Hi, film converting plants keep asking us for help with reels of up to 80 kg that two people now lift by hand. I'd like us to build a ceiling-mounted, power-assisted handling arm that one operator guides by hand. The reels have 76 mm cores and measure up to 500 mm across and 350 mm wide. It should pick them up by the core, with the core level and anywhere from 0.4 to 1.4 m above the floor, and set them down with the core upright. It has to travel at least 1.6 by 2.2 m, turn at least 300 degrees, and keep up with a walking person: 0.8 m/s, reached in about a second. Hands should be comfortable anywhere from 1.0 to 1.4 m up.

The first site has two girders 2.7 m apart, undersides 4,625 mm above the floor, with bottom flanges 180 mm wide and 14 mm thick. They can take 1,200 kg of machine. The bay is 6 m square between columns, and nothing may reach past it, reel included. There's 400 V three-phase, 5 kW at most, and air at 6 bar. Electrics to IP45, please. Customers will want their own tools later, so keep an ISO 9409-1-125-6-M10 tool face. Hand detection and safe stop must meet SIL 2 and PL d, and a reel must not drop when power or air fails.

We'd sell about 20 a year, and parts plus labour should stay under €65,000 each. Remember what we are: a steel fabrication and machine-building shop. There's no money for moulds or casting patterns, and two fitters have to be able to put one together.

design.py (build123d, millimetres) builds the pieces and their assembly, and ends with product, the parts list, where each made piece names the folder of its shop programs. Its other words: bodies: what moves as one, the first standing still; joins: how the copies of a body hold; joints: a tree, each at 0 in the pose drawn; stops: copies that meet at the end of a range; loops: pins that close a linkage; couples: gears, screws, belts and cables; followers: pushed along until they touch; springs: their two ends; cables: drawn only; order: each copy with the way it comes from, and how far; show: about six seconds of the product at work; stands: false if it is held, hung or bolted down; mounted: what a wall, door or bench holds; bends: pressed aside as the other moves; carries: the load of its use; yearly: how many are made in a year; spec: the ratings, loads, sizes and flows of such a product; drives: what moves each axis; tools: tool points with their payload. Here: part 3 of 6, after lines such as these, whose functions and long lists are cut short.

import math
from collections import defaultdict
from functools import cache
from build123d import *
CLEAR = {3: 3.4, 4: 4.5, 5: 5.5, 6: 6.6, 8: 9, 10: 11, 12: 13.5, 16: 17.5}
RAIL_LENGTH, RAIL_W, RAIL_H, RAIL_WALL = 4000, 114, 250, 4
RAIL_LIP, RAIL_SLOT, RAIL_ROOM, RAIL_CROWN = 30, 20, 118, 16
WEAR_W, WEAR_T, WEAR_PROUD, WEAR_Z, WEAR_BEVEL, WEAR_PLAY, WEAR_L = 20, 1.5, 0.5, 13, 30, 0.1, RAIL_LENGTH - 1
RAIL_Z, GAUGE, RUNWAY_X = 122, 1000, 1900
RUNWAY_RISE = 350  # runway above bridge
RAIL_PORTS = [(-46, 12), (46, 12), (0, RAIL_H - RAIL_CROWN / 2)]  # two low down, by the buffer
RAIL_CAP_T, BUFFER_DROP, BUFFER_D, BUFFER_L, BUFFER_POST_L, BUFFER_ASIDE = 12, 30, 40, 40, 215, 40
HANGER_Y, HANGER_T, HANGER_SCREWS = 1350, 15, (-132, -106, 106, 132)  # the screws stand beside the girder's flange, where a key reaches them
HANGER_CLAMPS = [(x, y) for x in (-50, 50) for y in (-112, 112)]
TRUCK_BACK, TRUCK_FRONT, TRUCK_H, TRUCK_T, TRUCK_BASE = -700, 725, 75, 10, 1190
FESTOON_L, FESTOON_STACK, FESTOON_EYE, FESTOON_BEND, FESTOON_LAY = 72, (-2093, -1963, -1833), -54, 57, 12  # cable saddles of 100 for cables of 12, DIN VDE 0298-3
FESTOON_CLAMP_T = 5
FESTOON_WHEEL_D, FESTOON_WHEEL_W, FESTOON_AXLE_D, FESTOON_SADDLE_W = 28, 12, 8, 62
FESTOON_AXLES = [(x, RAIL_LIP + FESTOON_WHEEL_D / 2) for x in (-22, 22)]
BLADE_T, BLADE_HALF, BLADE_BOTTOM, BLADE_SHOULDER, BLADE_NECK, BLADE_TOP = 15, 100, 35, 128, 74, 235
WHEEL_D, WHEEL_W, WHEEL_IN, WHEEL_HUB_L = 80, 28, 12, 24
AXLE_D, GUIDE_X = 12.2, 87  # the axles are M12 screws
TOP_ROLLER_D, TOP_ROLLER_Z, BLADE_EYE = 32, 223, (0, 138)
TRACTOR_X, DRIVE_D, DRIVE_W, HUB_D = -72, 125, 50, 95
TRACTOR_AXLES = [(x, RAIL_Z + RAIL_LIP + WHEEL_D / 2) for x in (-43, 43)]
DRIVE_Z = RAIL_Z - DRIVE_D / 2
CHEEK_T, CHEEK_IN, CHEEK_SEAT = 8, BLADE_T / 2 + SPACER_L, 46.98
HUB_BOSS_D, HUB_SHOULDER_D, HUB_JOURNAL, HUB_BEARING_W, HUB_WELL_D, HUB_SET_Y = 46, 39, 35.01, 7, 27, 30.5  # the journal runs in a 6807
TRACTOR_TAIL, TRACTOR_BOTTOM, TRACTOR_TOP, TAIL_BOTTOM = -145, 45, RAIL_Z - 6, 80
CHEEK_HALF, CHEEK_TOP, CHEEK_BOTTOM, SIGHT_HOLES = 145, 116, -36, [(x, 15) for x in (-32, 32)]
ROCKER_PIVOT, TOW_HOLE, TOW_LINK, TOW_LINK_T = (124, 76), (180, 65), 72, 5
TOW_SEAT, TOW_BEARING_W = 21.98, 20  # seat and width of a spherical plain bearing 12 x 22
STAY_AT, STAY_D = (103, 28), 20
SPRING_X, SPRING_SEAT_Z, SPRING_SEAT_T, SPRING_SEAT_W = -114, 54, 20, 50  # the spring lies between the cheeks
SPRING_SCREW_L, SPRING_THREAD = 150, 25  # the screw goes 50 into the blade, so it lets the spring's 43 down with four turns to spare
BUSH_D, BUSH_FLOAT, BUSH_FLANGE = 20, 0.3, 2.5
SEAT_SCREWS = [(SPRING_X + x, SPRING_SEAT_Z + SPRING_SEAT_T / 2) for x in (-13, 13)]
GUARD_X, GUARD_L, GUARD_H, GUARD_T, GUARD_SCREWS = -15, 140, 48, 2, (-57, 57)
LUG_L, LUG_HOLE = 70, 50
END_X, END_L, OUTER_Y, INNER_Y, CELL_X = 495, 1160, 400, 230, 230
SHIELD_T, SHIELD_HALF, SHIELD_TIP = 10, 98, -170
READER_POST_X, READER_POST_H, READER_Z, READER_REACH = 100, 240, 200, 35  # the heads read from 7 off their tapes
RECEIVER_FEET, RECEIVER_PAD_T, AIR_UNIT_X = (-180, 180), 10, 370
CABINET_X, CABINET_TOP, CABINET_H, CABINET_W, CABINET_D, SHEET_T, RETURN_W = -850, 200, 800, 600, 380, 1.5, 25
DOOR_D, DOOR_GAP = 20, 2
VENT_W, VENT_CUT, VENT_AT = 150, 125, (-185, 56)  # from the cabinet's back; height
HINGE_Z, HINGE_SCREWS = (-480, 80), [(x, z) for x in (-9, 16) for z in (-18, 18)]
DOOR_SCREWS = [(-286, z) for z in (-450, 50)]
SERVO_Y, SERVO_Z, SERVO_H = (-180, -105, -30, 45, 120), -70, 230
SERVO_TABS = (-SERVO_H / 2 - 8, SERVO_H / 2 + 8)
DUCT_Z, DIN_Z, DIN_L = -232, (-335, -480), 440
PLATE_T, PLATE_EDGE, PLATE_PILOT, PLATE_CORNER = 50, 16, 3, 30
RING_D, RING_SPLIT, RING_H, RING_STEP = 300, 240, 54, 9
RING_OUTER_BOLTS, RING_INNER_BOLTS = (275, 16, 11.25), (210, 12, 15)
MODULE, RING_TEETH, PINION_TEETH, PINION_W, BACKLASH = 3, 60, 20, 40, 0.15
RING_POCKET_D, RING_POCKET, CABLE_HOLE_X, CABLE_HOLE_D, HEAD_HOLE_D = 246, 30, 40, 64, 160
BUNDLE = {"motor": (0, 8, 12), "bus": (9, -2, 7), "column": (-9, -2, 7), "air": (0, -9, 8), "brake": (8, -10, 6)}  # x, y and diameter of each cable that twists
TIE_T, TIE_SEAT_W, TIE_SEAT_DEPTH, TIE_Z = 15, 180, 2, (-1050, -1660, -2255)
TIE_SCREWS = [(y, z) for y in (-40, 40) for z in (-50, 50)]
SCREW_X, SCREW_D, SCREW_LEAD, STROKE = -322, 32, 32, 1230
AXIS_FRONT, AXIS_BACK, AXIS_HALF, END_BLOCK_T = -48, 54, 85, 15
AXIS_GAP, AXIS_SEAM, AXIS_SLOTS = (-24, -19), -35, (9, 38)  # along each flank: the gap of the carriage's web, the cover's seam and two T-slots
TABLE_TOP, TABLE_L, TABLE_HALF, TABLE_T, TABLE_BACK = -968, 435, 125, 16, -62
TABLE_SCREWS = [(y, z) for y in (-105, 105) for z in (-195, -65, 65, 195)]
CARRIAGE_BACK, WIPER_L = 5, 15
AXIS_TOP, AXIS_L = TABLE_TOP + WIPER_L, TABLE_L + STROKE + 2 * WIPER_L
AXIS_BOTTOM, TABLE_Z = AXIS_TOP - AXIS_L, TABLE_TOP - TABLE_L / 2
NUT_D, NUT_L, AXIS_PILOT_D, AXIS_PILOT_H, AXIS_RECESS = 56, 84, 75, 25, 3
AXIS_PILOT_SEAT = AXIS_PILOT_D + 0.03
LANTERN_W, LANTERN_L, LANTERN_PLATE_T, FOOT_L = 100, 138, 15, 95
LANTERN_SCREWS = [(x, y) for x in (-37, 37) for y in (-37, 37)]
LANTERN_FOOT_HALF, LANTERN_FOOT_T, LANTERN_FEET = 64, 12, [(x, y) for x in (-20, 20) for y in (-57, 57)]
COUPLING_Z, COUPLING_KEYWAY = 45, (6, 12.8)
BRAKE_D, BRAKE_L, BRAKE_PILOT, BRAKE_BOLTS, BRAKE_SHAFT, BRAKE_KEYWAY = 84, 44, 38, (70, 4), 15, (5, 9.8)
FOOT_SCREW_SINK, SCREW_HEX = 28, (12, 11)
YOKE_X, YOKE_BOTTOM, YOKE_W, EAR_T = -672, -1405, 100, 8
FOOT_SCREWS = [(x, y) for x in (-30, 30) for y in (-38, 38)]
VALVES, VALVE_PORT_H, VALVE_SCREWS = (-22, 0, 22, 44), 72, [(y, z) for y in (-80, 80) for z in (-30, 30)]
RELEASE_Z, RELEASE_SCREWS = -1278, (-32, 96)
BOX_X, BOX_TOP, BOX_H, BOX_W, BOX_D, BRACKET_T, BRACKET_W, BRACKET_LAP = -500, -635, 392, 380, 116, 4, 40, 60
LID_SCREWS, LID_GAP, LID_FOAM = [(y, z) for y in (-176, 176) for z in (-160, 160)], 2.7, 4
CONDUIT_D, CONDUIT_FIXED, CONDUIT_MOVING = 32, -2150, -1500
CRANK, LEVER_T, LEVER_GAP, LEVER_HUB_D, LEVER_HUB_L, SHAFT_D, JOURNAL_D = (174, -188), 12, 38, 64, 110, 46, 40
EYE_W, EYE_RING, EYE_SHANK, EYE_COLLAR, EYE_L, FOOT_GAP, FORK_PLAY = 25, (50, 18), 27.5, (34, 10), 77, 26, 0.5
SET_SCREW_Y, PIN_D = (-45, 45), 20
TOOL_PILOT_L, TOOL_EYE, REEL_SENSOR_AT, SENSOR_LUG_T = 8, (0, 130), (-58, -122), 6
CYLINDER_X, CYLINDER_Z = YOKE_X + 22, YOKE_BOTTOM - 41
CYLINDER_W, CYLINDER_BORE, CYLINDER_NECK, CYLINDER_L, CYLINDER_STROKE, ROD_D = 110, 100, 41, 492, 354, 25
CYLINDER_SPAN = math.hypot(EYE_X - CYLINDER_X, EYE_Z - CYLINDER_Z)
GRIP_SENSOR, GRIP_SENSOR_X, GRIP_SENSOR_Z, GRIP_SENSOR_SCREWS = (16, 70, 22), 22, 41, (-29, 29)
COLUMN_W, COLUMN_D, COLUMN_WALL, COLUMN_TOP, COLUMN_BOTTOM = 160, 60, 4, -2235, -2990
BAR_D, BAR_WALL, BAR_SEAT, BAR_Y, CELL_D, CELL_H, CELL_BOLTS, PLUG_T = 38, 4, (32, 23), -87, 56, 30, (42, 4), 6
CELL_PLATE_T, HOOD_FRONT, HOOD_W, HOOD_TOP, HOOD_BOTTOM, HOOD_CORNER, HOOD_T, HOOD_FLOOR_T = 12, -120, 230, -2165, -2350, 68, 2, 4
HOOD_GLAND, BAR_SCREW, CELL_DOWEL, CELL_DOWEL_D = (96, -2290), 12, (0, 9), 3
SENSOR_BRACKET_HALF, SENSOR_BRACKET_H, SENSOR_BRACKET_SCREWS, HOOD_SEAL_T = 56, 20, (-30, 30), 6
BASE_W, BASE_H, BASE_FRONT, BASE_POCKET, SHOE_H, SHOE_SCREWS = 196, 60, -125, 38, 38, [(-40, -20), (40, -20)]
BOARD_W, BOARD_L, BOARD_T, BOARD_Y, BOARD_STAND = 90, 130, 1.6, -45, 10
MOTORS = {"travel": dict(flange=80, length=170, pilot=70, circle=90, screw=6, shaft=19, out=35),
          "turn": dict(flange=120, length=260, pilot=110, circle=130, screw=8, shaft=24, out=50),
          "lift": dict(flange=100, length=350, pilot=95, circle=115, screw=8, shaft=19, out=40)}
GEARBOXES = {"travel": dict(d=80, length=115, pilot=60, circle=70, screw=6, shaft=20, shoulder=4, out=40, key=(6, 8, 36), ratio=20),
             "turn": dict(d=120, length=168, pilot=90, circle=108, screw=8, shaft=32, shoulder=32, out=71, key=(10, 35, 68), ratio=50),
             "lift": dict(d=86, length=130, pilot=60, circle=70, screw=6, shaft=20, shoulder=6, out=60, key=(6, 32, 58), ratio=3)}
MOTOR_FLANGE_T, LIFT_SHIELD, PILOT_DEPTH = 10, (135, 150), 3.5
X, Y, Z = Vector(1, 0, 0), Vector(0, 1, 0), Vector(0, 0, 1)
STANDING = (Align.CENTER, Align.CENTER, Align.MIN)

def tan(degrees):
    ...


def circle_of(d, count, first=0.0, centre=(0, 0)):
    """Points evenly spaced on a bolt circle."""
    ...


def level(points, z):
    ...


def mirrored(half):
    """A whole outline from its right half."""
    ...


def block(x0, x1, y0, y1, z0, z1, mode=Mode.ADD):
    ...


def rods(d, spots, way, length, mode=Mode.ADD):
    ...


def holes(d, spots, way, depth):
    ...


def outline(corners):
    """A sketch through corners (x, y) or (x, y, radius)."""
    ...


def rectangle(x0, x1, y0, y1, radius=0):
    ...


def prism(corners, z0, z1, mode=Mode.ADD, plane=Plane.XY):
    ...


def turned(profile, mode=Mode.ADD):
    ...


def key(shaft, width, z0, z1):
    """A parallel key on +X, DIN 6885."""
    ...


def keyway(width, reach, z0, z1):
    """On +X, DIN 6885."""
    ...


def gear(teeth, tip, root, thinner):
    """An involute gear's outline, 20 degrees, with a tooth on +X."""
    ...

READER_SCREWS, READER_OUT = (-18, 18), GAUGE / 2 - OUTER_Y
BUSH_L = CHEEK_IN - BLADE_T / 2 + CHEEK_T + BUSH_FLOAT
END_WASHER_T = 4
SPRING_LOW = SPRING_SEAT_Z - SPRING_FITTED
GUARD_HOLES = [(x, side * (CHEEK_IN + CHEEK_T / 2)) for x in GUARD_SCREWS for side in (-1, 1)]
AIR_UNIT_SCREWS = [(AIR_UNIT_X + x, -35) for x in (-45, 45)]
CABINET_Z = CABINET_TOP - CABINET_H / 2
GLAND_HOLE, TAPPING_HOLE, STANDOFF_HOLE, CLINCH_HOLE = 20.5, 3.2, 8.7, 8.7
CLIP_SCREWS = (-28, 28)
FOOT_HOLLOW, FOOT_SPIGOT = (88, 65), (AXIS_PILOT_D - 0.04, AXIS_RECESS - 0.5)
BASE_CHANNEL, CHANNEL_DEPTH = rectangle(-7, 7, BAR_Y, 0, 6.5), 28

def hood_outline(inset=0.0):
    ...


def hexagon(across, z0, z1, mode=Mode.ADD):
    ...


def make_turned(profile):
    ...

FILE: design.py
def make_wear_strip():
    """The rollers run on z = 0."""
    with BuildPart() as part:
        prism(mirrored([(WEAR_W / 2 - WEAR_T * tan(WEAR_BEVEL), 0), (WEAR_W / 2, WEAR_T)]), -WEAR_L / 2, WEAR_L / 2, plane=Plane.YZ)
    return part.part


TOP_ROLLER = [(0, -7), (8, -7), (8, 0), (14, 0), (14, 2), (TOP_ROLLER_D, 2, 1), (TOP_ROLLER_D, 14, 1), (12, 14), (12, 12), (0, 12)]
HUB_CAP = [(0, -6), (HUB_WELL_D + 0.1, -6, 1), (HUB_WELL_D + 0.1, 0), (33, 0), (33, 1), (52, 1), (52, 3, 1), (0, 3)]
TOW_BEARING = [(12, -TOW_BEARING_W / 2), (17, -TOW_BEARING_W / 2), (17, -5), (22, -5, 0.3), (22, 5, 0.3), (17, 5), (17, TOW_BEARING_W / 2), (12, TOW_BEARING_W / 2)]


def cable_saddle():
    """On a swivel under the rail: an arched saddle with two rims, and the strap that holds the cables on it."""
    half, bed, middle = FESTOON_SADDLE_W / 2, FESTOON_BEND - 7, FESTOON_EYE - FESTOON_LAY - FESTOON_BEND
    strap = FESTOON_EYE - FESTOON_LAY + 7
    section = [(z, y) for y, z in mirrored([(half + 3, bed - 4), (half + 3, bed + 8), (half, bed + 8), (half, bed)])]
    revolve(Plane((0, 0, middle), x_dir=(-1, 0, 0.5), z_dir=(0.5, 0, 1)) * outline(section), Axis((0, 0, middle), Y), 2 * math.degrees(math.atan(2)))
    prism(mirrored([(half, strap), (half, middle + bed), (half + 3, middle + bed), (half + 3, strap + 4), (8, strap + 10)]), -6, 6, plane=Plane.YZ)
    rods(8, [(0, 0, strap + 10)], Z, -strap - 14)
    hexagon(13, -36, -28)


def make_festoon_trolley():
    """A forked body that stands in the rail's slot; z = 0 is the rail's underside."""
    (x, z), half = FESTOON_AXLES[1], RAIL_SLOT / 2 - 0.3
    with BuildPart() as part:
        prism(mirrored([(10, -24), (x + 11, z - 4), (x + 11, z + 11, 10), (x - 10, z + 11, 8), (0, z - 14)]), -half, half, plane=Plane.XZ)
        block(-16, 16, -16, 16, -5, -0.4)
        holes(FESTOON_AXLE_D + 0.1, [(a, -half, b) for a, b in FESTOON_AXLES], Y, 2 * half)
        cable_saddle()
    return part.part


def make_festoon_wheels():
    """Two wheels on their axle."""
    hub, near = RAIL_SLOT / 2 - 0.1, RAIL_SLOT / 2 + 2
    far = near + FESTOON_WHEEL_W
    half = [(FESTOON_AXLE_D, hub), (14, hub), (14, near), (FESTOON_WHEEL_D, near), (FESTOON_WHEEL_D, far, 2), (10, far), (10, far - 2), (0, far - 2)]
    return make_turned([(d, -z, *rest) for d, z, *rest in reversed(half)] + half)


def make_festoon_clamp():
    """An angle under the rail cap's two lower screws holds the last saddle beyond the rail's end"""
    cap = -FESTOON_STACK[0] - RAIL_LENGTH / 2 - RAIL_CAP_T
    with BuildPart() as part:
        block(cap - FESTOON_CLAMP_T, cap, -RAIL_W / 2, RAIL_W / 2, -FESTOON_CLAMP_T, 25)
        block(-15, cap, -20, 20, -FESTOON_CLAMP_T, 0)
        holes(CLEAR[8], [(cap, y, z) for y, z in RAIL_PORTS[:2]], -X, FESTOON_CLAMP_T)
        cable_saddle()
    return part.part


def rotor_profile(size, play):
    """Shaft, magnet drum, brake disc and encoder stub; with play, their room in the case."""
    journal, length, flange = size["shaft"] + 6 + 2 * play, size["length"], size["flange"]
    drum, disc, end = 0.55 * flange + 8 * play, 0.6 * flange + 8 * play, 4 * play
    return [(0, -3), (journal, -3), (journal, 25 - end), (drum, 25 - end), (drum, 0.36 * length + end), (journal, 0.36 * length + end), (journal, 0.7 * length - end), (disc, 0.7 * length - end),
            (disc, 0.7 * length + 8 + end), (journal, 0.7 * length + 8 + end), (journal, 0.9 * length + end), (0, 0.9 * length + end)]


def plug_z(kind):
    return 75 if kind == "lift" else MOTORS[kind]["length"] - 25


@cache
def make_motor(kind):
    """Flange on z = 0, shaft toward -z, plugs on +x."""
    size = MOTORS[kind]
    half, notch = size["flange"] / 2, size["circle"] / 8 ** 0.5 - 0.5 * size["screw"] - 3.5
    with BuildPart() as part:
        prism(rectangle(-half, half, -half, half, 6), 0, MOTOR_FLANGE_T)
        prism(rectangle(-half, half, -notch, notch, 3), MOTOR_FLANGE_T, size["length"])
        prism(rectangle(-notch, notch, -half, half, 3), MOTOR_FLANGE_T, size["length"])
        rods(size["pilot"], [(0, 0)], -Z, 3)
        rods(24, [(half, 0, plug_z(kind))], X, 26)
        rods(27, [(half + 17, 0, plug_z(kind) + 14)], -Z, 62)
        holes(CLEAR[size["screw"]], circle_of(size["circle"], 4, 45), Z, MOTOR_FLANGE_T)
        turned(rotor_profile(size, 0.05), Mode.SUBTRACT)
    return part.part


def make_lift_motor(z0, z1):
    """Stator housing, rear bearing shield or brake housing of the lifting motor."""
    with BuildPart() as part:
        add(make_motor("lift"))
        block(-150, 150, -150, 150, z0, z1, Mode.INTERSECT)
    return part.part


def make_rotor(kind):
    size = MOTORS[kind]
    with BuildPart() as part:
        turned(rotor_profile(size, 0))
        rods(size["shaft"], [(0, 0)], -Z, size["out"])
    return part.part


def carrier_profile(kind, play):
    size = GEARBOXES[kind]
    journal, drum, top = size["shaft"] + 6 + 2 * play, 0.55 * size["d"] + 8 * play, size["length"] - 62
    return [(0, -size["shoulder"]), (journal, -size["shoulder"]), (journal, 25 - 2 * play), (drum, 25 - 2 * play), (drum, top + 2 * play), (0, top + 2 * play)]


def sun_profile(kind, play):
    hub, top = MOTORS[kind]["shaft"] + 14 + 2 * play, GEARBOXES[kind]["length"]
    return [(0, top - 61.5 - 10 * play), (hub, top - 61.5 - 10 * play), (hub, top - 50 - 2 * play), (hub + 10, top - 50 - 2 * play), (hub + 10, top - 40 + 2 * play), (hub, top - 40 + 2 * play),
            (hub, top - 5 + 100 * play), (0, top - 5 + 100 * play)]


def make_gearbox(kind):
    """Output flange on z = 0, the motor's seat on top."""
    size, motor = GEARBOXES[kind], MOTORS[kind]
    half, top = motor["flange"] / 2, size["length"]
    with BuildPart() as part:
        rods(size["d"], [(0, 0)], Z, top - 30)
        prism(rectangle(-half, half, -half, half, 6), top - 30, top)
        rods(size["pilot"], [(0, 0)], -Z, 3)
        holes(motor["pilot"] + 0.04, [(0, 0, top)], -Z, 3.5)
        holes(size["screw"], circle_of(size["circle"], 4, 45), Z, 18)
        holes(motor["screw"], level(circle_of(motor["circle"], 4, 45), top), -Z, 18)
        turned(carrier_profile(kind, 0.05), Mode.SUBTRACT)
        turned(sun_profile(kind, 0.05), Mode.SUBTRACT)
    return part.part


def make_carrier(kind):
    size = GEARBOXES[kind]
    with BuildPart() as part:
        turned(carrier_profile(kind, 0))
        rods(size["shaft"], [(0, 0)], -Z, size["out"])
        width, near, far = size["key"]
        key(size["shaft"], width, -far, -near)
        if kind == "turn":
            holes(10, [(0, 0, -size["out"])], Z, 24)
    return part.part


def make_sun(kind):
    with BuildPart() as part:
        turned(sun_profile(kind, 0))
        holes(MOTORS[kind]["shaft"], [(0, 0, GEARBOXES[kind]["length"])], -Z, MOTORS[kind]["out"] + 2)
    return part.part


def raceway(play):
    """The parting of the slewing ring's two rings, with the balls' track as a ridge."""
    d, middle = RING_SPLIT + play, -(RING_H + RING_STEP) / 2
    return [(d, middle - 9), (d + 18, middle), (d, middle + 9)]


def make_outer_ring():
    """Its upper face is z = 0."""
    with BuildPart() as part:
        turned([(RING_D, 0, 1), (RING_D, -RING_H, 1), (RING_SPLIT + 0.1, -RING_H), *raceway(0.1), (RING_SPLIT + 0.1, 0)])
        holes(10, circle_of(*RING_OUTER_BOLTS), -Z, 28)
    return part.part


def make_inner_ring():
    pitch_r, bottom = MODULE * RING_TEETH / 2, -RING_H - RING_STEP
    with BuildPart() as part:
        turned([(150, bottom + 5), (192, bottom + 5), (192, bottom), (RING_SPLIT, bottom, 1), *raceway(0), (RING_SPLIT, -RING_STEP), (192, -RING_STEP), (192, -RING_STEP - 3), (150, -RING_STEP - 3)])
        extrude(gear(RING_TEETH, pitch_r + 1.25 * MODULE, pitch_r - 0.85 * MODULE, -BACKLASH), -bottom, dir=-Z, mode=Mode.SUBTRACT)
        holes(10, level(circle_of(*RING_INNER_BOLTS), bottom), Z, 28)
    return part.part


def make_read_head():
    with BuildPart() as part:
        prism(rectangle(-28, 28, -15, READER_REACH, 4), 0, 24)
        holes(CLEAR[5], [(x, 0) for x in READER_SCREWS], Z, 24)
    return part.part


def make_slab(x, y, z):
    with BuildPart() as part:
        Box(x, y, z, align=STANDING)
    return part.part


def make_receiver():
    """Lies along Y on its foot, under two straps."""
    with BuildPart() as part:
        block(-17, 17, RECEIVER_FEET[0] - 14, RECEIVER_FEET[1] + 14, 0, 4)
        block(-17, 17, -100, 100, 4, 14)
        revolve(Plane.XY.offset(82) * outline([(0, -168), (22, -168), (22, -150), (75, -150, 45), (75, 150, 45), (22, 150), (22, 168), (0, 168)]), Axis((0, 0, 82), Y))
        rods(156, [(0, y, 82) for y in (-75, 50)], Y, 25)
        holes(CLEAR[6], [(0, y) for y in RECEIVER_FEET], Z, 4)
    return part.part


def make_air_unit():
    with BuildPart() as part:
        block(-55, 55, -14, 14, 0, 3)
        block(-32, 32, -25, 25, 3, 60)
        rods(42, [(0, -25, 32)], -Y, 80)
        rods(34, [(0, 25, 32)], Y, 40)
        rods(40, [(0, 0, 60)], Z, 18)
        holes(CLEAR[4], [(x - AIR_UNIT_X, 0) for x, _ in AIR_UNIT_SCREWS], Z, 3)
    return part.part


def make_safety_valve():
    """Two coils on top, the silencer below and the lockable slide in front."""
    with BuildPart() as part:
        block(-55, 55, -14, 14, 0, 3)
        block(-32, 32, -25, 25, 3, 60)
        for x in (-15, 15):
            block(x - 13, x + 13, 25, 60, 14, 50)
        rods(24, [(0, -25, 32)], -Y, 30)
        rods(22, [(0, 0, 60)], Z, 10)
        holes(CLEAR[4], [(x - AIR_UNIT_X, 0) for x, _ in AIR_UNIT_SCREWS], Z, 3)
    return part.part


def make_gland():
    with BuildPart() as part:
        turned([(15, -9), (20, -9), (20, 0), (22, 0), (22, 24), (18, 29), (15, 29)])
        for z0, z1 in ((0, 4), (9, 21)):
            hexagon(24, z0, z1)
        holes(15, [(0, 0, -9)], Z, 40)
    return part.part


def make_louvre(fan):
    """Snaps into a square hole; z = 0 is the wall's outside."""
    half, cut = VENT_W / 2, VENT_CUT / 2 - 0.2
    with BuildPart() as part:
        prism(rectangle(-half, half, -half, half, 5), 0, 11)
        block(-cut, cut, -cut, cut, -55 if fan else -20, 0)
        for side in (-1, 1):
            prism([(side * cut, -SHEET_T), (side * (cut + 0.7), -SHEET_T), (side * cut, -6)], -15, 15, plane=Plane.XZ)
        block(-56, 56, -50, 62, 8, 11, Mode.SUBTRACT)
        with Locations((0, 6, 0)):
            with GridLocations(0, 11, 1, 10):
                Box(108, 6, 18, mode=Mode.SUBTRACT)
        holes(112, [(0, 0)], -Z, 60)
    return part.part


def make_isolator():
    """z = 0 is the wall's inside."""
    with BuildPart() as part:
        block(-27, 27, -35, 35, -54, 0)
        rods(22, [(0, 0)], Z, 13)
    return part.part


def make_isolator_knob():
    with BuildPart() as part:
        turned([(0, 13), (22, 13), (22, 0), (62, 0), (62, 16, 3), (0, 16)])
        block(-7, 7, -28, 28, 16, 32)
    return part.part


def make_hinge():
    with BuildPart() as part:
        block(-17, 26, -28, 28, 0, 3)
        rods(8, [(-1, -28, 4)], Y, 56)
        holes(4.5, HINGE_SCREWS, Z, 3)
    return part.part


def make_door_gasket():
    w, h = CABINET_W / 2 - 7, CABINET_H / 2 - 7
    with BuildPart() as part:
        prism(rectangle(-w, w, -h, h, 8), 0, DOOR_D + DOOR_GAP - SHEET_T + 3.5)
        block(17 - w, w - 17, 17 - h, h - 17, 0, 30, Mode.SUBTRACT)
        holes(CLEAR[6], [(y, z - CABINET_Z) for y, z in DOOR_SCREWS], Z, 30)
    return part.part

def make_box_gasket():
    w, h = BOX_W / 2 - 5, BOX_H / 2 - 5
    with BuildPart() as part:
        prism(rectangle(-w, w, -h, h, 4), 0, LID_FOAM)
        block(18 - w, w - 18, 18 - h, h - 18, 0, LID_FOAM, Mode.SUBTRACT)
        holes(CLEAR[4], LID_SCREWS, Z, LID_FOAM)
    return part.part


def make_hood_gasket():
    with BuildPart() as part:
        prism(hood_outline(HOOD_T - 1.2), 0, HOOD_SEAL_T)
        prism(hood_outline(HOOD_T + 2.8), 0, HOOD_SEAL_T, Mode.SUBTRACT)
        block(-HOOD_W, HOOD_W, 0, HOOD_SEAL_T, 0, HOOD_SEAL_T, Mode.SUBTRACT)
    return part.part


LEAD_DEPTH = 20


def make_channel_plug():
    """Shuts the channel in the column's base round the load cell's lead, bedded in sealant; the base's top is z = 0."""
    half = BASE_CHANNEL[1][0] + 0.8
    with BuildPart() as part:
        block(-half, half, -44, -24, -CHANNEL_DEPTH, 0)
        holes(4, [(0, 0, -LEAD_DEPTH)], -Y, 50)
    return part.part


def make_cable_grip():
    """Its collar lies on z = 0, and its lip under the plate."""
    wall = PLATE_T - RING_POCKET - PLATE_PILOT
    with BuildPart() as part:
        turned([(0, 4), (CABLE_HOLE_D + 8, 4), (CABLE_HOLE_D + 8, 0), (CABLE_HOLE_D + 0.6, 0), (CABLE_HOLE_D + 0.6, -wall), (CABLE_HOLE_D + 3, -wall), (CABLE_HOLE_D - 2, -wall - 4), (0, -wall - 4)])
        for x, y, d in BUNDLE.values():
            holes(d, [(x, y, 4)], -Z, wall + 8)
    return part.part


BOOK_PLUGS = (-85, -20, 60)


def make_book_unit(width, depth, screw):
    """A servo drive or brake resistor on two tabs, with cooling slots and plugs."""
    with BuildPart() as part:
        block(-width / 2, width / 2, -SERVO_H / 2 - 15, SERVO_H / 2 + 15, 0, 3)
        block(-width / 2, width / 2, -SERVO_H / 2, SERVO_H / 2, 3, depth)
        for y in BOOK_PLUGS:
            block(-8, 8, y - 22, y + 22, depth, depth + 14)
        for x in (-0.3 * width, 0, 0.3 * width):
            block(x - 2.5, x + 2.5, -SERVO_H / 2, SERVO_H / 2, 8, 0.3 * depth, Mode.SUBTRACT)
        holes(CLEAR[screw], [(0, y) for y in SERVO_TABS], Z, 3)
    return part.part


def make_din_rail(length):
    """EN 60715, 35 x 7.5"""
    with BuildPart() as part:
        prism(mirrored([(13.5, 0), (13.5, 6.5), (17.5, 6.5), (17.5, 7.5), (12.5, 7.5), (12.5, 1)]), -length / 2, length / 2, plane=Plane.YZ)
        holes(CLEAR[5], [(side * (length / 2 - 10), 0) for side in (-1, 1)], Z, 1)
    return part.part


def make_din_unit(width, height, depth):
    with BuildPart() as part:
        prism(mirrored([(17.5, 7.5), (17.5, 6.5), (16.9, 6.5), (18, 4), (height / 2, 4), (height / 2, 0.65 * depth), (height / 2 - 14, 0.65 * depth), (height / 2 - 14, depth)]), -width / 2, width / 2, plane=Plane.YZ)
    return part.part


def make_duct():
    with BuildPart() as part:
        prism(mirrored([(20, 0), (20, 60), (18, 60), (18, 2)]), -DIN_L / 2, DIN_L / 2, plane=Plane.YZ)
        with Locations((0, 0, 40)):
            with GridLocations(37.5, 0, 11, 1):
                Box(16, 50, 50, mode=Mode.SUBTRACT)
        holes(CLEAR[5], [(side * (DIN_L / 2 - 10), 0) for side in (-1, 1)], Z, 2)
    return part.part


MODULE_TOP, FOOT_TOP = AXIS_TOP + END_BLOCK_T, AXIS_BOTTOM - END_BLOCK_T
MODULE_SCREWS = [(AXIS_BACK, y, tie + z) for tie in TIE_Z for y, z in TIE_SCREWS]
CARRIAGE_SCREWS = [(TABLE_BACK, y, TABLE_Z + z) for y, z in TABLE_SCREWS]
BRAKE_HUB_L, FOOT_NUT_H = 30, 8.5
BRAKE_Z, BRAKE_HUB_Z = FOOT_TOP - FOOT_L + FOOT_HOLLOW[1], FOOT_TOP - 53
SCREW_END = BRAKE_Z - BRAKE_L


def both_flanks(half):
    """A whole section of the linear module from its half on +y."""
    return half + [(x, -y, *rest) for x, y, *rest in reversed(half)]


def carriage_web(play):
    """It passes behind the cover, and out through a labyrinth in each flank; with play, its room in the profile."""
    front, back, turn = AXIS_GAP[0] - play, AXIS_GAP[1] + play, AXIS_HALF - 12
    return both_flanks([(front - 10, turn + play), (front, turn + play), (front, AXIS_HALF + 3), (back, AXIS_HALF + 3), (back, turn - 8 - play), (back - 6, turn - 8 - play)])


def make_lift_module():
    """Profile, cover and end blocks of the closed linear module; its guide rails and bearings lie inside"""
    with BuildPart() as part:
        prism(both_flanks([(AXIS_FRONT, AXIS_HALF - 3), (AXIS_FRONT + 3, AXIS_HALF), (AXIS_BACK, AXIS_HALF)]), AXIS_BOTTOM, AXIS_TOP)
        for z in (FOOT_TOP, AXIS_TOP):
            block(AXIS_FRONT, AXIS_BACK, -AXIS_HALF, AXIS_HALF, z, z + END_BLOCK_T)
        rods(AXIS_PILOT_D, [(0, 0, MODULE_TOP)], Z, AXIS_PILOT_H)
        for side in (-1, 1):
            block(AXIS_SEAM - 1, AXIS_SEAM + 1, side * AXIS_HALF, side * (AXIS_HALF - 2), AXIS_BOTTOM, AXIS_TOP, Mode.SUBTRACT)
            for x in AXIS_SLOTS:
                prism([(x + a, side * (AXIS_HALF - depth)) for a, depth in mirrored([(2.5, 0), (2.5, 2), (5, 2), (5, 6)])], AXIS_BOTTOM, AXIS_TOP, Mode.SUBTRACT)
        prism(carriage_web(0.05), AXIS_BOTTOM, AXIS_TOP, Mode.SUBTRACT)
        holes(NUT_D + 0.1, [(0, 0, AXIS_BOTTOM)], Z, AXIS_L)
        holes(25.06, [(0, 0, AXIS_TOP)], Z, END_BLOCK_T + AXIS_PILOT_H)
        holes(20.06, [(0, 0, FOOT_TOP)], Z, END_BLOCK_T)
        holes(AXIS_PILOT_SEAT, [(0, 0, FOOT_TOP)], Z, AXIS_RECESS)
        holes(6, level(LANTERN_SCREWS, FOOT_TOP), Z, END_BLOCK_T)
        holes(6, level(LANTERN_FEET, MODULE_TOP), -Z, END_BLOCK_T)
        holes(8, MODULE_SCREWS, -X, 16)
    return part.part


def make_lift_carriage():
    """A saddle round the profile, with a wiper at each end; its web carries the ball nut."""
    def saddle(front, half, gap):
        return both_flanks([(front, half), (CARRIAGE_BACK, half), (CARRIAGE_BACK, AXIS_HALF + gap), (AXIS_FRONT - gap, AXIS_HALF + gap)])

    low = TABLE_TOP - TABLE_L
    with BuildPart() as part:
        prism(saddle(TABLE_BACK, TABLE_HALF, 2), low, TABLE_TOP)
        prism(saddle(TABLE_BACK + 2, TABLE_HALF - 18, 2), low - WIPER_L, AXIS_TOP)
        prism(carriage_web(0), low - WIPER_L, AXIS_TOP)
        rods(NUT_D, [(0, 0, TABLE_Z - NUT_L / 2)], Z, NUT_L)
        holes(SCREW_D + 0.1, [(0, 0, TABLE_Z - NUT_L / 2)], Z, NUT_L)
        holes(8, CARRIAGE_SCREWS, X, 16)
    return part.part


def make_ball_screw():
    """One key drives the coupling, the other the brake's hub. Under that are the thread for the foot's nut and a hexagon for a ratchet."""
    (across, hex_l), collar, top = SCREW_HEX, MODULE_TOP + AXIS_PILOT_H + 0.03, MODULE_TOP + 81
    step, low, high = BRAKE_HUB_Z + BRAKE_HUB_L, AXIS_BOTTOM + 3, AXIS_TOP - 0.03
    with BuildPart() as part:
        turned([(0, SCREW_END + hex_l), (BRAKE_SHAFT, SCREW_END + hex_l, 0.5), (BRAKE_SHAFT, step), (20, step), (20, low), (SCREW_D, low), (SCREW_D, high), (25, high),
                (25, collar), (38, collar), (38, collar + 16), (20, collar + 16), (20, top, 0.5), (0, top)])
        hexagon(across, SCREW_END, SCREW_END + hex_l)
        key(20, COUPLING_KEYWAY[0], MODULE_TOP + COUPLING_Z + 4, top - 4)
        key(BRAKE_SHAFT, BRAKE_KEYWAY[0], BRAKE_HUB_Z + 3, step - 2)
    return part.part


def make_screw_brake():
    """Its face is z = 0; its screws go through it from behind."""
    with BuildPart() as part:
        turned([(32, -BRAKE_L, 0.5), (BRAKE_D, -BRAKE_L, 1), (BRAKE_D, 0, 0.5), (BRAKE_PILOT - 0.05, 0), (BRAKE_PILOT - 0.05, 3, 0.5), (32, 3, 1)])
        holes(CLEAR[5], circle_of(*BRAKE_BOLTS), -Z, BRAKE_L)
    return part.part


def make_brake_hub():
    """The brake's disc slides on its teeth, so the screw's end stays free to move."""
    with BuildPart() as part:
        turned([(BRAKE_SHAFT + 0.02, 0), (31.9, 0, 1), (31.9, BRAKE_HUB_L), (BRAKE_SHAFT + 0.02, BRAKE_HUB_L, 0.3)])
        keyway(*BRAKE_KEYWAY, 0, BRAKE_HUB_L)
    return part.part


BRAKE_CAP = [(0, -7), (30, -7, 1), (30, -2), (38, -2), (38, 0), (32.4, 0), (32.4, 7, 1), (27, 7), (27, -5), (0, -5)]


def make_coupling():
    """Its jaws overlap, so it still drives if the spider fails."""
    with BuildPart() as part:
        turned([(20, 0), (55, 0), (55, 30), (53, 30), (53, 48), (55, 48), (55, 78), (20, 78)])
        keyway(*COUPLING_KEYWAY, 0, 78)
    return part.part


def make_cylinder_foot():
    """Its face is z = 0; the pin lies along Y."""
    pin, rise = CYLINDER_X - YOKE_X, YOKE_BOTTOM - CYLINDER_Z
    with BuildPart() as part:
        prism(rectangle(-44, 44, -48, 48, 6), 0, 12)
        prism([(-22, 12), (pin + 22, 12), (pin + 22, rise + 22, 20), (pin - 22, rise + 22, 20)], -FOOT_GAP / 2 - LEVER_T, FOOT_GAP / 2 + LEVER_T, plane=Plane.XZ)
        block(-50, 50, -FOOT_GAP / 2, FOOT_GAP / 2, 12, 80, Mode.SUBTRACT)
        holes(PIN_D, [(pin, -30, rise)], Y, 60)
        holes(CLEAR[8], FOOT_SCREWS, Z, 12)
    return part.part


CYLINDER_END, PORT_D, PORT_PITCH, PORT_L = CYLINDER_NECK + CYLINDER_L, 20.96, 1.814, 9  # the ports are G1/2
CYLINDER_PORTS = [(CYLINDER_W / 2, 0, z) for z in (CYLINDER_NECK + 30, CYLINDER_END - 30)]
CYLINDER_ROOM = (CYLINDER_NECK + 45, CYLINDER_END - 45)


def make_cylinder_barrel():
    """ISO 15552; the rear eye is the origin and the rod leaves along +Z."""
    half = CYLINDER_W / 2
    with BuildPart() as part:
        prism(rectangle(2 - half, half - 2, 2 - half, half - 2, 20), CYLINDER_NECK, CYLINDER_END)
        for z in (CYLINDER_NECK, CYLINDER_END - 60):
            prism(rectangle(-half, half, -half, half, 10), z, z + 60)
        rods(55, [(0, 0, CYLINDER_END)], Z, 28)
        rods(40, [(0, -EYE_W / 2, 0)], Y, EYE_W)
        block(-20, 20, -EYE_W / 2, EYE_W / 2, 0, CYLINDER_NECK)
        holes(PIN_D + 0.02, [(0, -20, 0)], Y, 40)
        holes(CYLINDER_BORE, [(0, 0, CYLINDER_ROOM[0])], Z, CYLINDER_ROOM[1] - CYLINDER_ROOM[0])
        holes(ROD_D + 0.1, [(0, 0, CYLINDER_ROOM[1])], Z, 80)
        holes(PORT_D, CYLINDER_PORTS, -X, PORT_L)
    return part.part


def make_cylinder_rod():
    """Piston, rod, lock nut and rod eye, run out."""
    piston, end, (head, ring) = CYLINDER_ROOM[1] - CYLINDER_ROOM[0] - CYLINDER_STROKE, CYLINDER_SPAN - EYE_L, EYE_RING
    with BuildPart() as part:
        rods(CYLINDER_BORE - 0.1, [(0, 0, CYLINDER_ROOM[1])], -Z, piston)
        rods(ROD_D, [(0, 0, CYLINDER_ROOM[1])], Z, end - CYLINDER_ROOM[1])
        hexagon(30, end - 10, end)
        turned([(0, end), (EYE_COLLAR[0], end, 1), (EYE_COLLAR[0], end + EYE_COLLAR[1], 1), (EYE_SHANK, end + EYE_COLLAR[1]), (EYE_SHANK, CYLINDER_SPAN - 30), (ring - 1, CYLINDER_SPAN - 22), (0, CYLINDER_SPAN - 22)])
        rods(head, [(0, -ring / 2, CYLINDER_SPAN)], Y, ring)
        rods(EYE_W, [(0, -EYE_W / 2, CYLINDER_SPAN)], Y, EYE_W)
        holes(PIN_D + 0.02, [(0, -20, CYLINDER_SPAN)], Y, 40)
    return part.part


CHECK_VALVE = [(0, -PORT_L), (PORT_D, -PORT_L), (PORT_D, 0), (27, 0), (27, 36), (14, 38), (14, 70), (18, 70), (18, 88, 2), (0, 88)]


def make_valve_island():
    """A manifold with its plug at one end, and four slim valves, each with two coils and two push-in fittings."""
    with BuildPart() as part:
        block(-88, 88, -38, 38, 0, 5)
        block(-70, 70, -38, 38, 5, 28)
        block(-70, -38, -30, 30, 28, 52)
        for x in VALVES:
            block(x - 9, x + 9, -36, 36, 28, VALVE_PORT_H - 14)
            for side in (-1, 1):
                block(x - 8, x + 8, side * 36, side * 60, 32, VALVE_PORT_H - 6)
            rods(14, [(x, y, VALVE_PORT_H) for y in (-14, 14)], -Z, 14)
        holes(CLEAR[5], VALVE_SCREWS, Z, 5)
    return part.part


RELEASE_PORT_X, RELEASE_PORT_H, RELEASE_PLUG = -29, 22, (0, 70, 50)


def make_release_valve():
    """It stands on its foot, with inlet and outlet at the side; the coil is on top, and the coil's plug overhangs it."""
    with BuildPart() as part:
        block(-15, 15, RELEASE_SCREWS[0] - 7, RELEASE_SCREWS[1] + 7, 0, 3)
        prism([(-24, 3), (24, 3), (24, 62), (86, 62), (86, 98, 4), (26, 98, 8), (12, 84), (-24, 84, 6)], -15, 15, plane=Plane.YZ)
        rods(14, [(RELEASE_PORT_X, y, RELEASE_PORT_H) for y in (-14, 14)], X, 14)
        rods(14, [RELEASE_PLUG], Z, 12)
        holes(14, [(15, 34, 76)], -X, 2)  # the plug's lamp
        holes(CLEAR[4], [(0, y) for y in RELEASE_SCREWS], Z, 3)
    return part.part


def make_grip_sensor():
    wide, long, high = GRIP_SENSOR
    with BuildPart() as part:
        prism(rectangle(-wide / 2, wide / 2, -long / 2, long / 2, 2), 0, high)
        holes(CLEAR[5], [(0, y) for y in GRIP_SENSOR_SCREWS], Z, high)
    return part.part


CLIP_RISE = 24


def make_conduit_clip():
    with BuildPart() as part:
        block(CLIP_SCREWS[0] - 8, CLIP_SCREWS[1] + 8, -13, 13, 0, 3)
        block(-12, 12, -13, 13, 3, 12)
        rods(CONDUIT_D + 9, [(-12, 0, CLIP_RISE)], X, 24)
        holes(CONDUIT_D + 1, [(-12, 0, CLIP_RISE)], X, 24)
        holes(CLEAR[4], [(x, 0) for x in CLIP_SCREWS], Z, 3)
    return part.part


AIR_FITTING = [(5, -8), (10, -8), (10, 0), (15, 0), (15, 8), (12, 9), (12, 22), (8.2, 22), (8.2, 6), (5, 6)]


CHUCK_VALVE_H = 30
CHUCK_VALVE = [(5, -8), (10, -8), (10, 0), (20, 0, 0.5), (20, CHUCK_VALVE_H, 1), (10, CHUCK_VALVE_H), (10, CHUCK_VALVE_H - 10), (5, CHUCK_VALVE_H - 10)]


def make_load_cell(dowel):
    with BuildPart() as part:
        turned([(0, 0), (CELL_D, 0), (CELL_D, CELL_H - 3, 1), (26, CELL_H - 3), (26, CELL_H), (0, CELL_H)])
        holes(5, circle_of(*CELL_BOLTS, 45), Z, 10)
        holes(8, [(0, 0, CELL_H)], -Z, 12)
        if dowel:
            holes(CELL_DOWEL_D, [(*CELL_DOWEL, CELL_H)], -Z, 5)
    return part.part


BUTTON = [(0, -42), (20, -42), (20, -14), (22, -14), (22, 0), (29, 0), (29, 9, 1.5), (23, 9), (23, 12, 1), (0, 12)]
STOP_BUTTON = [(0, -48), (20, -48), (20, -14), (22, -14), (22, 0), (30, 0), (30, 8), (22, 8), (22, 15), (40, 15), (40, 26, 4), (0, 26)]


def make_release_key():
    with BuildPart() as part:
        turned([*BUTTON[:6], (29, 14, 1.5), (0, 14)])
        prism(mirrored([(4, 14), (4, 19), (11, 22, 3), (11, 38, 5)]), -1.2, 1.2, plane=Plane.YZ)
    return part.part


HAND_SENSOR_L = 36
HAND_SENSOR = [(0, -HAND_SENSOR_L), (10, -HAND_SENSOR_L), (10, -12), (12, -12), (12, 0), (16, 0), (16, 3, 1), (0, 3)]
REEL_SENSOR = [(0, -38), (10, -38), (10, -SENSOR_LUG_T - 2), (12, -SENSOR_LUG_T - 2), (12, 0), (19, 0), (19, 8), (12, 8), (12, 30), (15, 30), (15, 68), (8, 76), (0, 76)]
EARTH_LUG = [(12, 0), (12, 3), (10, 3), (10, 8), (6, 8), (6, 14), (0, 14)]
EARTH_STUD, WELD_STUD = [(0, -8), (6, -8), (6, 0), *EARTH_LUG], [(0, 0), *EARTH_LUG]
BOARD_SPACER = [(0, -6), (3, -6), (3, 0), (5.5, 0), (5.5, BOARD_STAND), (3, BOARD_STAND), (3, 3), (0, 3)]
CLINCH_NUT = [(6, -0.9), (CLINCH_HOLE, -0.9), (CLINCH_HOLE, 0), (11, 0), (11, 4), (6, 4)]


# ---------------------------------------------------------------- places, in the order of assembly
places, bodies = defaultdict(list), defaultdict(list, runway=[])
joins, joints, couples, drives, stops, followers, bends, screws_used = [], [], [], [], [], [], [], {}
# It hangs, with the end of the control bar 900 above the hall's floor. z = 0 is not that floor but its lowest point, the column's shoe, 800 higher
CARRIAGE_HEIGHT = SHOE_H + BASE_H - COLUMN_BOTTOM
TOP = Pos(0, 0, CARRIAGE_HEIGHT)


def at(x=0.0, y=0.0, z=0.0, up=Z, along=None):
    """A piece's place: its origin, the way of its z and the way of its x."""
    return Location(Plane((x, y, z), x_dir=along or (Y if abs(Vector(up).X) > 0.99 else X), z_dir=up))


def point(x, y, z, frame=TOP):
    return [round(v, 4) for v in (frame * Pos(x, y, z)).position]


def heading(way, frame=TOP):
    return [round(v, 6) for v in (frame * Pos(way)).position - frame.position]


def join(how, pieces, *others):
    joins.extend([a, b, how] for a in pieces for other in others for b in other)


class Bench:
    """A group that is built aside. It notes each copy's place and body, and the steps."""

    def __init__(self, name, body, frame=TOP):
        self.name, self.body, self.frame, self.steps = name, body, frame, []

    def copies(self, piece, spots, body=None):
        names = [f"{piece}-{len(places[piece]) + k + 1}" for k in range(len(spots))]
        places[piece] += [self.frame * spot for spot in spots]
        bodies[body or self.body] += names
        return names

    def step(self, names, way, travel):
        """travel is a length along way, or a list of moves."""
        route = {"path": [heading(move, self.frame) for move in travel]} if isinstance(travel, list) else {"from": heading(way, self.frame), "travel": travel}
        self.steps.append({"put": list(names), **(route if travel else {})})
        return names

    def put(self, piece, spots, way=Z, travel=0, body=None):
        return self.step(self.copies(piece, spots, body), way, travel)

    def unit(self, parts, spot, way=Z, travel=0):
        """The parts of one bought unit, each on its own body."""
        return self.step([self.copies(piece, [spot], body)[0] for piece, body in parts], way, travel)

    def screws(self, m, length, spots, way, standard="ISO4762", extra=0, body=None):
        piece = {"ISO4762": "Cap", "ISO7380": "Button head", "ISO4026": "Set", "ISO4017": "Hexagon", "TAPPING": "Tapping"}[standard] + f" screw {'' if standard == 'TAPPING' else 'M'}{m}x{length}"
        screws_used[piece] = (standard, m, length)
        return self.put(piece, [at(*spot, way) for spot in spots], way, length + 10 + extra, body)

    def bolts(self, length, spots, way, grip):
        """M12 screws with lock nuts."""
        self.screws(12, length, spots, way)
        self.put("Lock nut", [at(*(Vector(spot) - way * grip), -way) for spot in spots], -way, 30)

    def take(self, other, way=Z, travel=0):
        self.steps.append({"group": other.name, "steps": other.steps})
        self.step(["@" + other.name], way, travel)

    def aside(self, name, frame=Location(), body=None):
        return Bench(name, body or self.body, self.frame * frame)

    def within(self, frame):
        """The same group, with places counted in a frame."""
        bench = self.aside(self.name, frame)
        bench.steps = self.steps
        return bench

    def joint(self, name, kind, origin, axis, on=None, moves=None, **more):
        joints.append({"name": name, "type": kind, "on": on or self.body, "moves": moves or name, "at": point(*origin, self.frame), "axis": heading(axis, self.frame), **more})


def axle(bench, x, z, faces=(-BLADE_T / 2, BLADE_T / 2), length=80, track=None):
    """Two wheels on one bolt. track: the tractor that moves them, the way it heads, and the rail on whose lips they roll."""
    for side, y in zip((-Y, Y), faces):
        name = f"wheel {len(places['Wheel']) + 1}"
        _, wheel = bench.unit([("Wheel hub", None), ("Wheel", name)], at(x, y, z, side), side, 40)
        bench.joint(name, "hinge", (x, 0, z), Y)
        if track:
            tug, ahead, rail = track
            ratio = -ahead.dot(Vector(heading(X, bench.frame))) * DRIVE_D / WHEEL_D
            couples.append({"follows": name, "drive": f"{tug} drive wheel", "ratio": ratio, "between": [wheel, rail], "friction": True, "planet": True})
    bench.bolts(length, [(x, faces[0] - WHEEL_HUB_L, z)], -Y, faces[1] - faces[0] + 2 * WHEEL_HUB_L)


def running_gear(bench, axles, track, roller="Guide roller"):
    """Axles, wheels and side rollers on a blade that stands in the rail's slot."""
    bench.put(roller, [at(x, 0, BLADE_SHOULDER) for x in (-GUIDE_X, GUIDE_X)], Z, 130)
    for x, z in axles:
        axle(bench, x, z, track=track if z > RAIL_Z else None)


def trolley(parent, frame, axles, track, guided):
    """One rail of each pair guides. The other's trolleys float 2 each way on smaller rollers, which keep the blade 1 and the axles' tips 2.5 off the aluminium."""
    piece, roller = ("Trolley blade", "Guide roller") if guided else ("Floating blade", "Float roller")
    bench = parent.aside(f"trolley {len(places['Top roller']) // 2 + 1}", frame)
    blade = bench.put(piece, [at(0, BLADE_T / 2, 0, -Y)])
    for side in (-Y, Y):
        bench.put("Top roller", [at(0, side.Y * BLADE_T / 2, TOP_ROLLER_Z, side)], side, 20)
    running_gear(bench, axles, track, roller)
    return bench, blade[0]


def wear_strips(bench, frames, rails):
    """They are pushed in from the rail's end. A wicking adhesive at the middle keeps each from creeping, and lets the rail grow both ways."""
    for frame, rail_name in zip(frames, rails):
        join("glue", bench.within(frame).put("Wear strip", [at(0, side.Y * RAIL_SLOT / 2, WEAR_Z, side) for side in (-Y, Y)], X, RAIL_LENGTH + 20), [rail_name])


def gearbox(bench, kind, frame, output, rotor, way):
    name = kind.capitalize()
    return bench.unit([(f"{name} gearbox", None), (f"{name} planet carrier", output), (f"{name} sun hub", rotor)], frame, way, GEARBOXES[kind]["out"] + 40)


def motor(bench, kind, frame, gears, output, rotor):
    """The motor on its gearbox; its rotor is clamped in the sun's hub and follows the output."""
    name, size, top = kind.capitalize(), MOTORS[kind], GEARBOXES[kind]["length"]
    way = Vector(heading(Z, frame))
    cases = [f"{name} motor"] + ["Lift motor shield", "Lift motor brake"] * (kind == "lift")
    *case, shaft = bench.unit([(piece, None) for piece in cases] + [(f"{name} rotor", rotor)], frame * Pos(0, 0, top), way, size["out"] + 20)
    bench.screws(size["screw"], 25, [point(x, y, top + MOTOR_FLANGE_T, frame) for x, y in circle_of(size["circle"], 4, 45)], way, extra=size["length"] - 25)
    join("clamp", [shaft], [gears[2]])
    bench.joint(rotor, "hinge", frame.position, way)
    couples.append({"follows": rotor, "drive": output, "ratio": GEARBOXES[kind]["ratio"], "between": [gears[2], gears[1]], "unit": True})
    return [case[0], shaft]


def tractor(parent, name, frame, axis, rail):
    wheel, rotor, outside = f"{name} drive wheel", f"{name} rotor", CHEEK_IN + CHEEK_T
    seat = at(0, outside, DRIVE_Z, Y, Z)
    rocker = parent.aside(f"{name} rocker", frame)
    rocker.put("Motor cheek", [at(0, outside, 0, -Y)])
    gears = gearbox(rocker, "travel", seat, wheel, rotor, Y)
    rocker.screws(6, 20, [(x, CHEEK_IN, z) for x, z in circle_of(GEARBOXES["travel"]["circle"], 4, 45, (0, DRIVE_Z))], -Y)
    aside = rocker.aside(wheel, body=wheel)
    hub = aside.put("Drive hub", [at(0, DRIVE_W / 2, DRIVE_Z, -Y, Z)])
    tyre = aside.put("Drive tyre", [at(0, DRIVE_W / 2, DRIVE_Z, -Y, Z)], Y, 70)
    join("glue", tyre, hub)
    rocker.take(aside, -Y, 90)
    rocker.screws(5, 10, [(0, HUB_SET_Y, DRIVE_Z + 22.4)], Z, "ISO4026", 35, wheel)
    rocker.put("Spring seat", [at(SPRING_X, 0, SPRING_SEAT_Z)], -Y, 30)
    rocker.screws(6, 20, [(x, outside, z) for x, z in SEAT_SCREWS], Y)
    rocker.put("Cheek stay", [at(STAY_AT[0], CHEEK_IN, STAY_AT[1], -Y)], -Y, 30)
    rocker.screws(8, 20, [(STAY_AT[0], outside, STAY_AT[1])], Y)
    aside = rocker.aside(f"{name} bearing cheek")
    plate = aside.put("Bearing cheek", [at(0, -CHEEK_IN, 0, -Y)])
    inner, outer = aside.unit([("Cheek bearing inner ring", wheel), ("Cheek bearing outer ring", None)], at(0, -outside, DRIVE_Z, Y), -Y, 20)
    joins.extend([[outer, plate[0], "press"], [inner, hub[0], "press"]])
    rocker.take(aside, -Y, 30)
    rocker.screws(6, 20, [(x, -outside, z) for x, z in SEAT_SCREWS], -Y)
    rocker.screws(8, 20, [(STAY_AT[0], -outside, STAY_AT[1])], -Y)
    join("press", rocker.put("Hub cap", [at(0, -outside, DRIVE_Z, -Y)], -Y, 20, wheel), hub)
    rocker.put("Wheel guard", [at(GUARD_X, 0, CHEEK_BOTTOM)], -Z, 50)
    rocker.screws(4, 10, [(GUARD_X + x, y, CHEEK_BOTTOM - GUARD_T) for x, y in GUARD_HOLES], -Z, "ISO7380")
    by = motor(rocker, "travel", seat, gears, wheel, rotor)
    bench = parent.aside(f"{name} tractor", frame)
    blade = bench.put("Tractor blade", [at(0, BLADE_T / 2, 0, -Y)])
    running_gear(bench, TRACTOR_AXLES, (name, Vector(heading(X, bench.frame)), rail))
    x, z = ROCKER_PIVOT
    bench.take(rocker, -Z, 150)
    for side in (-Y, Y):
        bench.put("Pivot bush", [at(x, side.Y * BLADE_T / 2, z, side)], side, 50)
    grip = BLADE_T + 2 * (BUSH_L + BUSH_FLANGE)
    bench.bolts(110, [(x, -grip / 2, z)], -Y, grip)
    bench.put("Spring sleeve", [at(SPRING_X, 0, SPRING_LOW)], -Z, 130)
    bench.put("Rocker spring", [at(SPRING_X, 0, SPRING_LOW)], -Z, 100)
    bench.put("Large washer", [at(SPRING_X, 0, SPRING_LOW, -Z)], -Z, 50)
    bench.screws(10, SPRING_SCREW_L, [(SPRING_X, 0, SPRING_LOW - END_WASHER_T)], -Z, "ISO4017")  # threaded to the head: it takes up the preload and lets it down
    bench.joint(wheel, "hinge", (0, 0, DRIVE_Z), Y)
    ratio = -sum(heading(X, bench.frame)) * 360 / (math.pi * DRIVE_D)  # it rolls under the rail
    couples.append({"follows": wheel, "drive": axis, "ratio": ratio, "between": [tyre[0], rail], "friction": True, "planet": True})
    return bench, by, blade[0]


def tow(bench, blade, lug):
    """Two links from the tractor's nose to the lug. They are clamped on the balls of two spherical bearings, so they swing and have no play."""
    (x, z), half = TOW_HOLE, TOW_BEARING_W / 2
    for a, seat in ((0, blade), (TOW_LINK, lug)):
        join("press", bench.put("Tow bearing", [at(x + a, 0, z, Y)], -Y, 30), [seat])
    for side, y in ((-Y, -half), (Y, half + TOW_LINK_T)):
        bench.put("Tow link", [at(x, y, z, -Y)], side, 40)
    bench.bolts(50, [(x + a, -half - TOW_LINK_T, z) for a in (0, TOW_LINK)], -Y, TOW_BEARING_W + 2 * TOW_LINK_T)


def rail_end(parent, frame, end, side, with_clamp):
    """Cap and buffer at one end of a rail; frame has x along the rail and z = 0 at its underside. At the festoon's end both rails' buffers stand on posts, to one side."""
    bench, out, post = parent.aside(f"rail end {len(places['Rail cap']) + 1}", frame), X * end, end < 0
    x, y = end * RAIL_LENGTH / 2, post * side * BUFFER_ASIDE
    bench.put("Rail cap", [at(x, 0, 0, out, Y * end)])
    if post:
        bench.screws(8, 25, [(x + end * RAIL_CAP_T, y, -BUFFER_DROP)], out, "ISO4026")
        bench.put("Buffer post", [at(x, y, -BUFFER_DROP, -out)], -out, 30)
    buffer = bench.put("Rail buffer", [at(x - end * post * BUFFER_POST_L, y, -BUFFER_DROP, -out)], -out, 20)
    parent.within(frame).take(bench, out, 300)
    ports = [Vector(x + end * RAIL_CAP_T, y, z) for y, z in RAIL_PORTS]
    if with_clamp:
        parent.within(frame).put("Festoon clamp", [at(FESTOON_STACK[0])], out, 30)
        parent.within(frame).screws(8, 30, [port + out * FESTOON_CLAMP_T for port in ports[:2]], out)
    parent.within(frame).screws(8, 25, ports[2:] if with_clamp else ports, out)
    return buffer[0]


def festoon(parent, frame, axis, back):
    """Two cable trolleys, which share the travel evenly. Gives each eye's body and place, the end clamp's first."""
    frame, parent.frame, eyes = parent.frame, parent.frame * frame, []
    for k, stacked in reversed(list(enumerate(FESTOON_STACK))):
        x, name = stacked + back * k / 3, f"{axis} festoon {k}" if k else parent.body
        eyes.insert(0, (name, parent.frame * Pos(x, 0, FESTOON_EYE)))
        if k:
            copy = parent.copies("Festoon trolley", [at(x)], name)
            wheels = parent.copies("Festoon wheels", [at(x + a, 0, z, Y) for a, z in FESTOON_AXLES], name)
            parent.step(copy + wheels, -X, RAIL_LENGTH / 2 + x + FESTOON_L)
            parent.joint(name, "slide", (x, 0, 0), X, range=[k / 3 * v for v in TRAVEL[axis]])
            couples.append({"follows": name, "drive": axis, "ratio": k / 3, "cable": True})
    parent.frame = frame
    return eyes


BRIDGE_RAILS = [at(0, y, RAIL_Z) for y in (-GAUGE / 2, GAUGE / 2)]
RUNWAY_RAILS = [at(x, 0, RAIL_Z + RUNWAY_RISE, Z, Y) for x in (-RUNWAY_X, RUNWAY_X)]
TRUCK_TRACTOR_Y = TRUCK_FRONT + LUG_HOLE / 2 + TOW_LINK + TOW_HOLE[0]
FREE_END = RAIL_LENGTH / 2 - BUFFER_L
TRAVEL = {"X": [TRUCK_T - TRUCK_BACK + BUFFER_POST_L - FREE_END, FREE_END - TRUCK_TRACTOR_Y + TRACTOR_TAIL],
          "Y": [END_X + SHIELD_HALF + BUFFER_POST_L - FREE_END, FREE_END - END_X - BLADE_HALF]}

# The runway hangs under the building's girders.
site = Bench("site", "runway")
runway_rails = site.put("Runway rail", RUNWAY_RAILS)
wear_strips(site, RUNWAY_RAILS, runway_rails)
ceiling = RAIL_Z + RUNWAY_RISE + RAIL_H
spots = [(x, y) for x in (-RUNWAY_X, RUNWAY_X) for y in (-HANGER_Y, HANGER_Y)]
hangers = site.put("Hanger plate", [at(x, y, ceiling) for x, y in spots], Z, 40)
site.screws(10, 30, [(x, y + b, ceiling + HANGER_T) for x, y in spots for b in HANGER_SCREWS], Z)
site.put("Girder clamp", [at(x + a, y + b, ceiling + HANGER_T, Z, Y * -math.copysign(1, b)) for x, y in spots for a, b in HANGER_CLAMPS], Z, 30)
join("glue", site.put("Code tape", [at(RUNWAY_X + RAIL_W / 2, 0, RUNWAY_RISE + READER_Z, X)], X, 20), runway_rails[1:])

# The bridge: two rails under two end trucks, each towed by a tractor.
bridge = Bench("bridge", "bridge")
bridge_rails = bridge.put("Bridge rail", BRIDGE_RAILS)
wear_strips(bridge, BRIDGE_RAILS, bridge_rails)
join("glue", bridge.put("Code tape", [at(0, (GAUGE - RAIL_W) / 2, READER_Z, -Y)], -Y, 20), bridge_rails[1:])
x_motors, x_blades, strikers = [], [], []
